We assemble infusion, sampling and pressure-monitoring sets and need a stopcock to build into them.
It is a single-use three-way Luer stopcock, delivered unsterile in bulk.

1. Volume is 2,000,000 a year. Factory cost should be €0.20 or less.
2. The three ports lie in one plane at 90°: a female lock in line with a male slip, and a second female lock between them.
3. Ports follow ISO 594: female mouth 4.270 to 4.315 mm, male tip 3.925 to 3.990 mm, 6% taper over at least 7.5 mm, and a right-hand two-start thread, 5 mm lead, 7.73 to 7.83 mm over the crests.
4. Mating lock collars are up to 12 mm across and cover 5 mm of the port. They must turn freely at every handle setting.
5. The handle points at the shut port, and the other two are joined. The open ports must be marked. Halfway between settings all are shut. All three must never be open together.
6. It holds 30 bar from 5 to 40 °C after three years' storage. At that pressure we bond or clamp the mate on the male slip.
7. One finger turns it with 20 N or less near the handle's end, and it stays where it is set. The ends of travel withstand 40 N at the handle's end.
8. Any port withstands 15 N sideways at its end.
9. Every open path is at least 1.2 mm wide.
10. Bubbles must be visible in the ports. It carries water and saline, is wiped briefly with alcohol, and is sterilised with ethylene oxide.
11. A colour mark shows the line type and can change from batch to batch.
12. It fits a tray pocket of 52 × 32 × 27 mm.
13. The same body should accept a swivel collar on the male end later.

The maker is a medical plastics firm with clean-room moulding, a toolroom, welding, printing and automated assembly. Its suppliers offer extrusions, rubber parts, springs, and turned and stamped metal.

**Design reasoning**

## What 30 bar and one finger ask for

The two hard needs pull against each other. A seal must press on its seat harder than the fluid does, so 30 bar needs more than 3 MPa of contact, even after three years of creep and at 5 °C. That same contact makes the friction, and the finger may use only 20 N.

The other load cases are 40 N at the handle's end against a stop, and 15 N sideways at a port's end. The program sets its loads a little higher, at 34.5 bar, 50 N and 17 N.

## Choosing the seal

| Option | At the brief's limits | Verdict |
|---|---|---|
| Tapered plug with a spring | 3 MPa on 44 mm² is 132 N. On a 6% taper with friction 0.07 it needs 132 × (0.03 + 0.07) = 13 N of lasting axial push | Takes up creep, but adds a spring to a €0.20 product |
| Rubber seal at each port | Three more pieces, and channel edges that wipe across them | Loses on cost and adds a wetted material |
| Cylindrical plug, larger than its bore | The pieces seal by their own squeeze | Chosen; it demands close diameters |

The bore is Ø5.4 and the stem Ø5.475, in a Ø10.8 barrel. The stem is cored to Ø3 from both ends. Counted as hollow right through, without the web at the channel, the thick-cylinder formula gives contact = (squeeze / 5.4) / (2.05/E body + 1.54/E stem).

- New, with moduli of 2350 and 2700 MPa: 9.6 MPa.
- Loosest pair, 0.055 mm of squeeze, less 0.004 mm because the stem shrinks more at 5 °C, with relaxed moduli taken as 1600 and 1150 MPa: 3.6 MPa.

A Ø8.5 barrel would leave 3.1 MPa, which is no margin. Behind the seal the barrel does step down to Ø8.5.

## Keeping the lever light

Only a band 2.6 mm long is squeezed. The plain sum is 9.6 MPa on 39 mm², or 370 N. The web stiffens the stem and pressure peaks at the band's ends, so I allow 730 N, an estimate still to be tested. With silicone oil (friction 0.07), torque is 730 × 0.07 × 2.7 = 138 N mm, or 10 N at 13.8 mm from the axis. Breakaway is estimated at 12.5 N.

Squeezing the whole 8 mm of stem would add about 880 N of contact and 12 N at the lever, which breaks the limit. Running dry at friction 0.2 would take 29 N, so the oil is part of the design.

A journal at each end of the band, with 0.02 mm of play a side, takes the finger's side load. The same friction holds the setting. There is no click.

## Three settings, and one to forbid

The stem has a T channel whose branch points away from the lever. The blank wall under the lever shuts one port. If the lever could point to the blind side, all three ports would open, so travel is limited to 180°.

A 40° lug under the lever's root meets a 140° rib on the barrel: 360 − 180 − 40. With 40 N at 15.8 mm, the lug presses with 632 / 4.5 = 140 N on 4.7 mm², or 30 MPa.

The channel is Ø1.5. At 45° this leaves 0.60 mm of sealed wall between a stem mouth and a port. Ø1.8 would leave 0.29 mm. Along the axis the band reaches 0.55 mm past each port's edge, or 0.35 mm with all the end play taken up.

## Arms, collars and the tray

The female faces stand 20.3 mm from the axis and the male tip 25.8 mm. The lever reaches 15.8 mm, inside the female arms, so it never adds to the plan size. Its underside is 7.6 mm above the port plane and clears a 12 mm collar by 1.6 mm.

The sockets are 12.4 mm deep. That keeps most of each female arm's Ø6.8 root near 1.5 mm thick, where a narrow passage would leave 2.5 mm of slow-cooling plastic. The cost is more volume to prime.

Cones formed by slides tend to come lean, so the tip is drawn Ø3.98 and the mouths Ø4.27, with the plastic on the full side.

Behind the male cone, a groove Ø4.35 × 1.9 mm and a Ø4.9 shoulder leave a place for the later collar.

## Holding the plug in

Four fingers on the stem's tip carry Ø5.2 barbs, small enough to pass the Ø5.4 seal without scoring it. A ramp closes them to a Ø4.6 ledge, and they spring out behind it with 0.2 mm of end play. Bending 0.3 mm over 3.6 mm strains them about 3%, which acetal takes once. A screw or clip would be another piece to buy and fit.

## Colour without new stems

Colouring the whole plug would split the matched stems into separate stocks. A small coloured insert, pressed into the head, carries the mark instead. It also closes the core hole.

## Materials and moulds

At a 20 s cycle, one cavity would need 11,000 hours a year, so every piece gets a multi-cavity tool.

| Piece | Material | Process | What it asks of the shape |
|---|---|---|---|
| Body | Clear polycarbonate | Injection moulding | Parted through the arms; pins form the sockets and a slide the male cone, so no seam crosses a cone; thread grooves run straight out past the parting |
| Plug | Acetal | Injection moulding | Pulled along the stem and parted under the head, so no seam crosses the band; slides free the barbs and side pins form the channel; cored stem, lever and pointers |
| Insert | Coloured polycarbonate | Injection moulding | Even cup wall, straight pull, gate on the hidden rim |

Polycarbonate shows bubbles and is tough enough to stay stretched. Acetal slides on it and keeps enough stiffness as it relaxes. A polyethylene stem, relaxed to about 250 MPa, would press with only 1.3 MPa. Ethylene oxide suits both resins.

Bore and stem must each be within ±0.01 mm of their match. Moulding alone scatters more, so both are air-gauged, graded and paired, which gives 0.055 to 0.095 mm of squeeze. Resin, colourant and silicone oil are bought.

## Putting it together

1. Let the mouldings finish shrinking, then gauge and grade them.
2. Set the body with its stop rib up.
3. Oil a matching stem, turn its lever over the side port so that the lug misses the rib, and press until the barbs snap.
4. Press the insert to its seat.
5. Sweep the lever to both stops, then test for leaks and blockage.

## Check against the brief

| Need | Verdict |
|---|---|
| 1. Volume, €0.20 | Not costed; three mouldings, a snap and a press fit serve it, while grading works against it. Tools, cycles and grading must be costed before release |
| 2. Port layout | Met: male slip at 0°, female locks at 180° and 270°, in one plane |
| 3. Port standard | Met as drawn: Ø3.98, Ø4.27, 6% taper over at least 8.2 mm, right-hand two-start thread Ø7.78 with 5 mm lead. The mouth sits on its lower limit, so samples must be gauged |
| 4. Collars turn freely | Met, 1.6 mm clear |
| 5. Settings | Met: arrows mark the open ports, the stops forbid all-open, and 0.60 mm seals at halfway |
| 6. 30 bar after three years | To be tested; 3.6 MPa calculated against 3 |
| 7. Turning force, holding | To be tested; up to about 16 N at breakaway in the tightest pair |
| 7. Stops, 40 N | Met by calculation: 30 MPa at the lug, or 32 MPa with all the end play taken up, about 39 MPa in the lever's root, against a yield of about 50 MPa for acetal at 40 °C |
| 8. 15 N sideways | To be tested; 207 N mm on the groove's 7.8 mm³ section modulus is 27 MPa, before the corners' notch effect |
| 9. Path 1.2 mm | 1.5 mm aligned, but not shown for the middle setting: with all end play taken up, 1.22 mm with the lever 4° off and 1.19 mm at 5° |
| 10. Visibility, fluids, sterilising | Clear arms met; water, saline and ethylene oxide suit both resins; alcohol wipes to be tested |
| 11. Colour mark | Met: only the insert changes |
| 12. Tray | Met: 46.1 × 27.5 × 24.0 mm, end play included |
| 13. Later collar | Groove provided; fit to be tested with the collar |

These weak spots remain, all but the slip's from my choices:

- The squeeze keeps the barrel in tension, estimated at up to 38 MPa at the port edges when new. Long contact with alcohol or lipids could crack it. Three years at the tightest squeeze must be worked out and tested; if it crazes, the barrel or its resin must change.
- The groove's 0.15 mm corners may double the side-load stress, close to polycarbonate's yield. They need a larger radius and a new sum.
- Friction alone will not keep a mate on the male slip at 30 bar, so it must be bonded or clamped.
- Without a click, the middle setting is made by eye. One must be added unless trials show that users stay within 4°.

design.py (build123d, millimetres) builds the pieces and their assembly, and ends with product, the parts list, where each made piece names the folder of its shop programs. Its other words: bodies: what moves as one, the first standing still; joins: how the copies of a body hold; joints: a tree, each at 0 in the pose drawn; holds_by: the pair that keeps a setting, or hand, or load; stops: copies that meet at the end of a range; order: each copy with the way it comes from, and how far; show: about six seconds of the product at work; stands: false if it is held, hung or bolted down; yearly: how many are made in a year; spec: the ratings, loads, sizes and flows of such a product; tolerances: datums, sizes and fits that matter, by piece.

FILE: design.py
"""Three-way Luer stopcock: two female locks, a male slip, and a plug that turns 180 degrees between stops.

Each piece has the plug's axis as Z, with the head up; the run lies along X and the side port points to -Y.
"""

from math import cos, radians, sin, tan

from build123d import *


# Luer cones, ISO 594-1: tip 3.925 to 3.990, mouth 4.270 to 4.315. Both are drawn full, as cones from slides come lean.
LUER_TAPER = 0.06
MALE_TIP_D, MALE_CONE = 3.98, 8.5
FEMALE_MOUTH_D, SOCKET_DEPTH, MOUTH_EDGE = 4.27, 12.4, 0.1

# Luer lock thread, ISO 594-2: right hand, two starts
THREAD_D, THREAD_ROOT_D, THREAD_LONG = 7.78, 6.7, 1.6
THREAD_LEAD, THREAD_STARTS, THREAD_FLANK = 5, 2, 25
THREAD_THICK = 1.15
RUN_OUT, RUN_OUT_DRAFT = 3, 10  # past the parting each groove runs straight out of the flange

# Arms, with lengths from the plug's axis
ARM_D, EDGE_R, CORNER_R = 6.8, 0.25, 0.15
FEMALE_PORTS, FEMALE_FACE, FEMALE_ROOT, FUNNEL = (180, 270), 20.3, 13.7, 2.6
FEMALE_NECK_D = 6
MALE_TIP, MALE_ROOT, GROOVE_D, GROOVE_WIDE, SHOULDER_D = 25.8, 12, 4.35, 1.9, 4.9
PASSAGE_D = 1.8

# Seal: a true cylinder that reaches BAND to each side of the ports. Its squeeze also holds the setting.
BORE_D, SQUEEZE, BAND, PORT_D = 5.4, 0.075, 1.3, 1.5  # SQUEEZE is on the diameter
JOURNAL_PLAY, SEAL_LEAD = 0.02, 0.4  # a journal at each end of the seal takes the hand's side load; play a side
STEM_D = BORE_D + SQUEEZE

# Barrel
BARREL_D = 10.8
BARREL_BLEND, DRAFT, FIT_DRAFT = 0.3, 1, 0.5
BARREL_FRONT, BARREL_STEP, TAIL_FROM, BARREL_BACK, TAIL_D = 4, -4, -5, -10.2, 8.5
BORE_MOUTH_D, BORE_LEAD = 5.9, 0.4
LEDGE_D, LEDGE_Z, LEDGE_LAND, LEDGE_RAMP, SKIRT_D = 4.6, -8.3, 0.8, 1.2, 6
SWING, LUG_ARC, STOP_GAP, RIB_GAP = 90, 40, 0.3, 0.2  # stop rib and lug

# Stem: a tube, cored from both ends down to the wall round the channel
NECK_D, STEM_EDGE = 7, 0.3
HOLLOW_D, WEB, CHANNEL_WALL = 3, 0.8, 0.75  # the web reaches WEB to each side of the ports
FINGERS, FINGER_ROOT, FINGER_PLAY, SLIT = 4, -4.6, 0.1, 1
BARB, BARB_LAND, BARB_LONG, END_PLAY = 0.3, 0.3, 1.4, 0.2
FINGER_D, BARB_Z = LEDGE_D - 2 * FINGER_PLAY, LEDGE_Z - END_PLAY
STEM_TIP = BARB_Z - BARB_LONG

# Head
HEAD_UNDER, HEAD_TOP = 7.6, 12
HEAD_FLATS, HEAD_EDGE, HEAD_BLEND = 10.6, 0.6, 2
POINTERS, POINTER_AT, POINTER_R = 3, 5.9, 1.3
ARROW_BASE, ARROW_TIP, ARROW_ANGLE, ARROW_R = 3.9, 6.1, 60, 0.3
WELL_D, WELL_MOUTH_D, WELL_EDGE = 4.5, 5.1, 0.2
ARROW_DEEP, WELL_DEEP = 0.8, 2.5
CORE_AT, CORE_D, CORE_DEEP = 4.8, 2, 2.4  # pockets under the pointers

# Lever
LEVER_REACH, LEVER_ROOT, LEVER_ROOT_WIDE, LEVER_TIP_WIDE = 15.8, 5, 4, 3.2
LEVER_FLAT, LEVER_BLEND = 13.8, 2
PANEL_FROM, PANEL_RIM, PANEL_R = 6, 0.55, 0.4
LEVER_RISE, PANEL_DEEP = 10, 0.6
RIBS, RIB_FROM, RIB_PITCH, RIB_R, RIB_PROUD = 4, 7.6, 2, 0.3, 0.2
SLOT_FROM, SLOT_WIDE = 6, 1.2  # pocket under the lever
LEVER_NOSE = LEVER_REACH - LEVER_TIP_WIDE / 2

# Insert: it is pressed into the well until the cone of its lead-in seats
INSERT_LONG, INSERT_PRESS, INSERT_WALL, INSERT_LEAD, INSERT_EASE = 3.4, 0.06, 1.3, 0.8, 0.35
INSERT_D, INSERT_Z = WELL_D + INSERT_PRESS, HEAD_TOP - WELL_DEEP - INSERT_LONG

LEAN, FIT_LEAN = tan(radians(DRAFT)), tan(radians(FIT_DRAFT))


def turned(points, axis, radii=None):
    """A solid of revolution about X from points (x, r), or about Z from points (r, z); radii: {point's number: radius}."""
    with BuildPart() as part:
        with BuildSketch(Plane.XZ if axis == Axis.Z else Plane.XY) as section:
            Polygon(*points, align=None)
            for k, radius in (radii or {}).items():
                fillet(section.vertices().sort_by_distance(points[k])[0], radius)
        revolve(axis=axis)
    return part.part


def sector(inner, outer, root, top, middle, arc):
    """Part of a drafted ring about Z that stands on z = root, centred on the direction middle."""
    lean = abs(top - root) * LEAN
    with BuildPart() as part:
        with BuildSketch(Plane.XZ.rotated((0, 0, middle - arc / 2))):
            Polygon((inner, root), (outer, root), (outer - lean, top), (inner + lean, top), align=None)
        revolve(axis=Axis.Z, revolution_arc=arc)
    return part.part


def thread_groove():
    """One start about X: half a turn, with a drafted run-out past the parting at each end, so that the mould draws."""
    root, crest, flank = THREAD_ROOT_D / 2, THREAD_D / 2, tan(radians(THREAD_FLANK))
    inner = (THREAD_LEAD / THREAD_STARTS - THREAD_THICK) / 2
    outer = inner + (crest + EDGE_R - root) * flank
    with BuildPart() as groove:
        with BuildLine():
            Helix(THREAD_LEAD, THREAD_LEAD / 2, root)
        with BuildSketch(Plane.XZ):
            Polygon((root, -inner), (crest + EDGE_R, -outer), (crest + EDGE_R, outer), (root, inner), align=None)
        sweep(is_frenet=True)
        for side, end in zip((1, -1), groove.faces().filter_by(GeomType.PLANE).sort_by(Axis.X)):
            extrude(end, RUN_OUT, dir=(side * sin(radians(RUN_OUT_DRAFT)), -cos(radians(RUN_OUT_DRAFT)), 0))
    return Plane.YZ.offset(FEMALE_FACE - THREAD_LONG / 2 - THREAD_LEAD / 4) * groove.part


def female_arm():
    flange = FEMALE_FACE - THREAD_LONG
    with BuildPart() as arm:
        add(turned([(0, 0), (0, ARM_D / 2), (FEMALE_ROOT, ARM_D / 2), (FEMALE_ROOT, FEMALE_NECK_D / 2),
                    (flange, FEMALE_NECK_D / 2), (flange, THREAD_D / 2), (FEMALE_FACE, THREAD_D / 2), (FEMALE_FACE, 0)],
                   Axis.X, {2: EDGE_R, 3: CORNER_R, 4: CORNER_R, 5: CORNER_R, 6: CORNER_R}))
        for start in range(THREAD_STARTS):
            add(thread_groove().rotate(Axis.X, start * 360 / THREAD_STARTS), mode=Mode.SUBTRACT)
    return arm.part


def female_socket():
    floor = FEMALE_FACE - SOCKET_DEPTH
    return turned([(0, 0), (0, PORT_D / 2), (BORE_MOUTH_D / 2, PORT_D / 2), (floor - FUNNEL, PASSAGE_D / 2),
                   (floor, (FEMALE_MOUTH_D - LUER_TAPER * SOCKET_DEPTH) / 2),
                   (FEMALE_FACE - MOUTH_EDGE, (FEMALE_MOUTH_D - LUER_TAPER * MOUTH_EDGE) / 2),
                   (FEMALE_FACE, FEMALE_MOUTH_D / 2 + MOUTH_EDGE), (FEMALE_FACE, 0)], Axis.X)


def male_arm():
    shoulder = MALE_ROOT + GROOVE_WIDE
    return turned([(0, 0), (0, ARM_D / 2), (MALE_ROOT, ARM_D / 2), (MALE_ROOT, GROOVE_D / 2),
                   (shoulder, GROOVE_D / 2), (shoulder, SHOULDER_D / 2),
                   (MALE_TIP - MALE_CONE, (MALE_TIP_D + LUER_TAPER * MALE_CONE) / 2), (MALE_TIP, MALE_TIP_D / 2), (MALE_TIP, 0)],
                  Axis.X, {2: EDGE_R, 3: CORNER_R, 4: CORNER_R, 7: EDGE_R})


def male_passage():
    widening = (MALE_TIP - BARREL_D / 2) * FIT_LEAN
    return turned([(0, 0), (0, PORT_D / 2), (BORE_MOUTH_D / 2, PORT_D / 2), (BARREL_D / 2, PASSAGE_D / 2),
                   (MALE_TIP, PASSAGE_D / 2 + widening), (MALE_TIP, 0)], Axis.X)


def front_journal(z, play=0):
    """The point (r, z) on the stem in front of the seal; with play, on the bore round it."""
    return STEM_D / 2 + (z - BAND) * FIT_LEAN + play, z


def back_journal(z, play=0):
    """The point (r, z) on the bore behind the seal; with play, on the stem in it."""
    return BORE_D / 2 + (z + BAND) * FIT_LEAN - play, z


def bore():
    """From the front: lead-in, journal, seal, journal, the ramp that closes the fingers, ledge and skirt."""
    land = LEDGE_Z + LEDGE_LAND
    return turned([(0, BARREL_FRONT), (BORE_MOUTH_D / 2, BARREL_FRONT),
                   front_journal(BARREL_FRONT - BORE_LEAD, JOURNAL_PLAY), front_journal(BAND + SEAL_LEAD, JOURNAL_PLAY),
                   (BORE_D / 2, BAND), back_journal(-BAND), back_journal(land + LEDGE_RAMP),
                   (LEDGE_D / 2 + LEDGE_LAND * LEAN, land), (LEDGE_D / 2, LEDGE_Z), (SKIRT_D / 2, LEDGE_Z),
                   (SKIRT_D / 2 + (LEDGE_Z - BARREL_BACK) * LEAN, BARREL_BACK), (0, BARREL_BACK)], Axis.Z, {9: EDGE_R})


def is_arm_root(edge):
    return edge.geom_type == GeomType.BSPLINE and edge.center().length < BARREL_D


def make_body():
    front_r, step_r = BARREL_D / 2 - BARREL_FRONT * LEAN, BARREL_D / 2 + BARREL_STEP * LEAN
    back_r = TAIL_D / 2 - (TAIL_FROM - BARREL_BACK) * LEAN
    with BuildPart() as body:
        add(turned([(0, BARREL_BACK), (back_r, BARREL_BACK), (TAIL_D / 2, TAIL_FROM), (step_r, BARREL_STEP),
                    (BARREL_D / 2, 0), (front_r, BARREL_FRONT), (0, BARREL_FRONT)],
                   Axis.Z, {1: EDGE_R, 2: BARREL_BLEND, 3: BARREL_BLEND}))
        add(male_arm())
        for port in FEMALE_PORTS:
            add(female_arm().rotate(Axis.Z, port))
        # The arms' roots are blended on each side of the parting
        front, back = (half.fillet(BARREL_BLEND, half.edges().filter_by(is_arm_root))
                       for half in body.part.split(Plane.XY, Keep.BOTH))
        add(front + back, mode=Mode.REPLACE)
        # Stop rib, on the blind side
        add(sector(NECK_D / 2 + RIB_GAP, front_r, BARREL_FRONT, HEAD_UNDER - STOP_GAP, 90, 360 - 2 * SWING - LUG_ARC))
        add(bore(), mode=Mode.SUBTRACT)
        add(male_passage(), mode=Mode.SUBTRACT)
        for port in FEMALE_PORTS:
            add(female_socket().rotate(Axis.Z, port), mode=Mode.SUBTRACT)
    return body.part


def lever_half(at):
    """Half the lever's width, so far from the axis."""
    return (LEVER_ROOT_WIDE + (LEVER_TIP_WIDE - LEVER_ROOT_WIDE) * (at - LEVER_ROOT) / (LEVER_NOSE - LEVER_ROOT)) / 2


def lever_top(at):
    return HEAD_TOP + (at - LEVER_ROOT) * tan(radians(LEVER_RISE))


def handle():
    """Diamond head and rising lever, with the top edge rounded."""
    high, far = lever_top(LEVER_FLAT), 2 * LEVER_REACH
    with BuildPart() as part:
        with BuildSketch(Plane.XY.offset(HEAD_UNDER)) as plan:
            with BuildLine():
                flanks = Polyline((lever_half(LEVER_NOSE), -LEVER_NOSE), (lever_half(0), 0),
                                  (-lever_half(0), 0), (-lever_half(LEVER_NOSE), -LEVER_NOSE))
                TangentArc(flanks @ 1, flanks @ 0, tangent=flanks % 1)
            make_face()
            RectangleRounded(HEAD_FLATS, HEAD_FLATS, POINTER_R, rotation=45)
            with PolarLocations(POINTER_AT, POINTERS, 0, 90 * POINTERS):
                Circle(POINTER_R)
            fillet([v for v in plan.vertices() if v.Y > -LEVER_NOSE / 2], HEAD_BLEND)
        extrude(amount=high)
        draft(part.faces().filter_by(lambda f: abs(f.normal_at().Z) < 0.5), Plane.XY.offset(HEAD_UNDER), DRAFT)
        with BuildSketch(Plane.YZ) as side:
            Polygon((far, HEAD_TOP), (far, far), (-far, far), (-far, high), (-LEVER_FLAT, high), (-LEVER_ROOT, HEAD_TOP),
                    align=None)
            fillet([v for v in side.vertices() if abs(v.X) < LEVER_REACH], LEVER_BLEND)
        extrude(amount=far, both=True, mode=Mode.SUBTRACT)
        top = part.faces().filter_by(lambda f: f.normal_at().Z > 0.5)
        fillet([e for e in top.edges() if sum(e in f.edges() for f in top) == 1], HEAD_EDGE)
    return part.part


def head_cores():
    """Pockets under the pointers and the lever, against sink; the lever's roof leads the melt to the stem."""
    with BuildPart() as cores:
        with BuildSketch(Plane.XY.offset(HEAD_UNDER)):
            with PolarLocations(CORE_AT, POINTERS, 0, 90 * POINTERS):
                Circle(CORE_D / 2)
            with Locations((0, -(SLOT_FROM + LEVER_NOSE) / 2)):
                SlotOverall(LEVER_NOSE - SLOT_FROM, SLOT_WIDE, rotation=90)
        extrude(amount=CORE_DEEP, taper=DRAFT)
        fillet(cores.edges().filter_by(lambda e: e.bounding_box().min.Z > HEAD_UNDER + EDGE_R), EDGE_R)
    return cores.part


def stem():
    """Neck, journal, seal, journal and the barbed tip, which is slit into fingers."""
    barb_r = LEDGE_D / 2 + BARB
    with BuildPart() as part:
        add(turned([(0, HEAD_UNDER), (NECK_D / 2, HEAD_UNDER), (NECK_D / 2 - (HEAD_UNDER - BARREL_FRONT) * LEAN, BARREL_FRONT),
                    front_journal(BARREL_FRONT), front_journal(BAND), (STEM_D / 2, -BAND),
                    back_journal(-BAND - SEAL_LEAD, JOURNAL_PLAY), back_journal(FINGER_ROOT + STEM_EDGE, JOURNAL_PLAY),
                    back_journal(FINGER_ROOT, STEM_EDGE / 2), (FINGER_D / 2, FINGER_ROOT), (FINGER_D / 2, BARB_Z),
                    (barb_r, BARB_Z), (barb_r, BARB_Z - BARB_LAND), (FINGER_D / 2, STEM_TIP), (0, STEM_TIP)],
                   Axis.Z, {3: CORNER_R, 9: EDGE_R}))
        with BuildSketch(Plane.XY.offset(STEM_TIP)):
            with PolarLocations(FINGER_D / 2, FINGERS):
                Rectangle(FINGER_D / 2, SLIT)
        extrude(amount=FINGER_ROOT - STEM_EDGE - STEM_TIP, taper=DRAFT, mode=Mode.SUBTRACT)
    return part.part


def channel(d):
    """A T of that diameter through the stem: the branch points away from the lever."""
    with BuildPart() as part:
        with BuildSketch(Plane.YZ):
            Circle(d / 2)
        extrude(amount=STEM_D, both=True)
        with BuildSketch(Plane.XZ):
            Circle(d / 2)
        extrude(amount=-STEM_D)
    return part.part


def hollows():
    """The insert's well and the stem's two cores, whose ends straddle the channel."""
    r = HOLLOW_D / 2
    with BuildPart() as part:
        add(turned([(0, WEB), (r, WEB), (r + (BARREL_FRONT - WEB) * LEAN, BARREL_FRONT), (INSERT_D / 2 - INSERT_EASE, INSERT_Z),
                    (WELL_D / 2, INSERT_Z + INSERT_LEAD), (WELL_D / 2, HEAD_TOP - WELL_DEEP), (WELL_MOUTH_D / 2, HEAD_TOP),
                    (0, HEAD_TOP)], Axis.Z))
        add(turned([(0, STEM_TIP), (r, STEM_TIP), (r + (STEM_TIP + WEB) * FIT_LEAN, -WEB), (0, -WEB)], Axis.Z))
        add(channel(PORT_D + 2 * CHANNEL_WALL), mode=Mode.SUBTRACT)
    return part.part


def make_plug():
    with BuildPart() as plug:
        add(handle())
        # Grip ribs on both flanks
        for at in (RIB_FROM + k * RIB_PITCH for k in range(RIBS)):
            with BuildSketch(Plane((0, -at, HEAD_UNDER))):
                SlotOverall(2 * (lever_half(at) + RIB_PROUD), 2 * RIB_R)
            extrude(amount=lever_top(at) - HEAD_EDGE - RIB_R - HEAD_UNDER, taper=DRAFT)
        # Sunk panel on the lever
        with BuildSketch(Plane((0, -LEVER_ROOT, HEAD_TOP + PANEL_DEEP)).rotated((-LEVER_RISE, 0, 0))) as panel:
            Polygon(*[(side * (lever_half(at) - PANEL_RIM), (LEVER_ROOT - at) / cos(radians(LEVER_RISE)))
                      for side, at in ((1, PANEL_FROM), (-1, PANEL_FROM), (-1, LEVER_FLAT), (1, LEVER_FLAT))], align=None)
            fillet(panel.vertices(), PANEL_R)
        extrude(amount=2 * PANEL_DEEP, dir=(0, 0, -1), mode=Mode.SUBTRACT)
        fillet(plug.faces(Select.LAST).sort_by(SortBy.AREA)[-1].edges(), CORNER_R)
        # Arrows, one over each mouth of the channel; their bases curve round the well
        wing = ARROW_TIP / 2 * tan(radians(ARROW_ANGLE / 2))
        with BuildSketch(Plane.XY.offset(HEAD_TOP)) as arrows:
            with PolarLocations(0, POINTERS, 0, 90 * POINTERS):
                Polygon((ARROW_TIP / 2, -wing), (ARROW_TIP, 0), (ARROW_TIP / 2, wing), align=None)
            Circle(ARROW_BASE, mode=Mode.SUBTRACT)
            fillet(arrows.vertices(), ARROW_R)
        extrude(amount=-ARROW_DEEP, taper=DRAFT, mode=Mode.SUBTRACT)
        fillet(plug.faces().filter_by_position(Axis.Z, HEAD_TOP - ARROW_DEEP - 0.01, HEAD_TOP - ARROW_DEEP + 0.01)
               .filter_by(Plane.XY).edges(), CORNER_R)
        add(head_cores(), mode=Mode.SUBTRACT)
        add(stem())
        # Stop lug, under the lever's root; it and the neck are blended into the head
        add(sector(STEM_D / 2, BARREL_D / 2, HEAD_UNDER, BARREL_FRONT + STOP_GAP, 270, LUG_ARC))
        underside = plug.faces().filter_by(Plane.XY).filter_by_position(Axis.Z, HEAD_UNDER - 0.01, HEAD_UNDER + 0.01)[0]
        fillet(underside.inner_wires().sort_by(SortBy.LENGTH)[-1].edges(), RIB_GAP)
        add(hollows(), mode=Mode.SUBTRACT)
        fillet(plug.edges().filter_by(GeomType.CIRCLE).filter_by(lambda e: abs(e.radius - WELL_MOUTH_D / 2) < 0.01), WELL_EDGE)
        add(channel(PORT_D), mode=Mode.SUBTRACT)
    return plug.part


def make_insert():
    r, hollow = INSERT_D / 2, INSERT_LONG - INSERT_WALL
    return turned([(r - INSERT_WALL, 0), (r - INSERT_EASE, 0), (r, INSERT_LEAD), (r, INSERT_LONG), (0, INSERT_LONG),
                   (0, hollow), (r - INSERT_WALL - hollow * LEAN, hollow)], Axis.Z, {6: EDGE_R})


AXIS_Z = FEMALE_FACE

if __name__ == "__main__":
    upright = Location((0, 0, AXIS_Z), (90, 0, 0))
    assembly = Compound(children=[
        upright * make_body(),  # Body-1
        upright * make_plug(),  # Plug-1
        upright * Location((0, 0, INSERT_Z)) * make_insert(),  # Insert-1
    ])

RATED_BAR = 34.5  # of the valve; a mate on the male slip must be clamped or bonded to stay on at this pressure
# Bores and stems are air-gauged, sorted into grades of SEAL_BAND and paired grade to grade: 0.055 to 0.095 of squeeze.
SEAL_BAND, PRESS_BAND = [-0.01, 0.01], [-0.02, 0.02]
LUBRICANT = "film of medical silicone oil on the stem, friction 0.07"
RUN_PORT, SIDE_PORT, MALE_PORT = [1 - FEMALE_FACE, 0, AXIS_Z], [0, 0, 1], [MALE_TIP - 1, 0, AXIS_Z]
ON_LEVER = {"joint": "lever", "grip": "Plug-1", "at": [0, -HEAD_TOP + 1, AXIS_Z - LEVER_FLAT], "hold": "Body-1",
            "by": [["Plug-1", "Body-1"], LUBRICANT], "source": "worked"}
ON_LOCK = {"mate": "luer male lock", "grip": "Body-1", "at": [-FEMALE_ROOT, 0, AXIS_Z], "hold": "the syringe",
           "by": ["the mate's cone wedged in the socket", "thread friction"], "source": "usual Luer assembly values"}
ON_SLIP = {"mate": "luer female", "grip": "Body-1", "at": [MALE_ROOT, 0, AXIS_Z], "hold": "the hub",
           "by": ["the male cone wedged in the mate's hub"], "source": "usual Luer assembly values"}

product = {
    "name": "Three-way Luer stopcock",
    "yearly": 2000000,
    "pieces": {  # both resins are medical grades
        "Body": {"folder": "body", "material": "PC", "finish": "clear #9dbbe4 plastic"},
        "Plug": {"folder": "plug", "material": "acetal (POM)", "finish": "white plastic"},
        "Insert": {"folder": "insert", "material": "PC", "finish": "#0a4a9c plastic"},
    },
    "bodies": {"body": ["Body-1"], "plug": ["Plug-1", "Insert-1"]},
    "joins": [
        ["Insert-1", "Plug-1", "press"],
        ["Plug-1", "Body-1", "snap"],  # the barbs hold the plug along its axis only, and it turns in the body
    ],
    "joints": [{"name": "lever", "type": "hinge", "on": "body", "moves": "plug", "at": [0, 0, AXIS_Z], "axis": [0, -1, 0],
                "range": [-SWING, SWING], "holds_by": ["Plug-1", "Body-1"]}],
    "stops": [{"joint": "lever", "at": end, "between": ["Plug-1", "Body-1"]} for end in (-SWING, SWING)],
    "order": [
        {"put": ["Body-1"]},
        {"put": ["Plug-1"], "from": [0, -1, 0], "travel": 18},  # its stem is wetted with the LUBRICANT first
        {"put": ["Insert-1"], "from": [0, -1, 0], "travel": 12},
    ],
    "show": [{"move": {"lever": angle}, "seconds": 1.5} for angle in (SWING, 0, -SWING, 0)],
    "stands": False,
    "tolerances": {
        "Body": {"datums": [[0, -NECK_D / 2, BARREL_FRONT], [0, BORE_D / 2, 0]],
                 "features": [{"at": [0, BORE_D / 2, 0], "size": SEAL_BAND, "ra": 0.2}]},
        "Plug": {"datums": [[0, NECK_D / 2 - STEM_EDGE, BARREL_FRONT], [0, -STEM_D / 2, 0]],
                 "features": [{"at": [0, -STEM_D / 2, 0], "size": SEAL_BAND, "ra": 0.2},
                              {"at": [WELL_D / 2, 0, INSERT_Z + INSERT_LONG / 2], "size": PRESS_BAND}]},
        "Insert": {"features": [{"at": [INSERT_D / 2, 0, INSERT_LONG / 2], "size": PRESS_BAND}]},
    },
    "spec": {
        "size": [FEMALE_FACE + MALE_TIP, None, FEMALE_FACE + POINTER_AT + POINTER_R],
        "grams": 3.5,
        "mates": [["Body-1", "luer male"], ["Body-1", "luer female lock"]],
        "wetted": ["Body-1", "Plug-1"],
        "meets": ["water", "saline", "ethanol", "ethylene oxide"],  # ethanol as a brief wipe only
        "lubricant": LUBRICANT,
        "range_c": [5, 40],
        "bar": RATED_BAR,
        "loads": [{"in": "Body-1", "bar": RATED_BAR}, {"joint": "lever", "newtons": 50},
                  {"on": "Body-1", "newtons": 17, "way": [0, 1, 0], "at": MALE_PORT},
                  {"on": "Body-1", "newtons": 17, "way": [0, 1, 0], "at": SIDE_PORT}],
        "flows": [{"of": "water", "bar": RATED_BAR, "in": inlet, "out": outlet, "open": {"lever": opened},
                   "shut": {"lever": shut}, "bore": 1.4}
                  for inlet, outlet, opened, shut in ((RUN_PORT, MALE_PORT, 0, SWING), (SIDE_PORT, MALE_PORT, -SWING, 0),
                                                      (SIDE_PORT, RUN_PORT, SWING, -SWING))],
        "acts": [
            {"act": "luer lock on", **ON_LOCK, "from": 0, "to": 180, "curve": [[0, 2], [140, 5], [160, 40], [180, 100]]},
            {"act": "luer slip on", **ON_SLIP, "from": 0, "to": 5.5, "curve": [[0, 0], [5.1, 0.5], [5.5, 27]]},
            {"act": "turn lever to shut the male port", **ON_LEVER, "from": 0, "to": SWING,
             "curve": [[0, 0], [2, 12.5], [6, 10], [89, 10], [SWING, 16]]},
            {"act": "turn lever to shut the in-line female port", **ON_LEVER, "from": SWING, "to": -SWING,
             "curve": [[SWING, 0], [88, 12.5], [84, 10], [-89, 10], [-SWING, 16]]},
            {"act": "luer slip off", **ON_SLIP, "from": 5.5, "to": 0, "curve": [[5.5, 0], [5.45, 25], [5.1, 0.5], [0, 0]]},
            {"act": "luer lock off", **ON_LOCK, "from": 180, "to": 0, "curve": [[180, 0], [177, 60], [150, 5], [0, 2]]},
        ],
    },
}
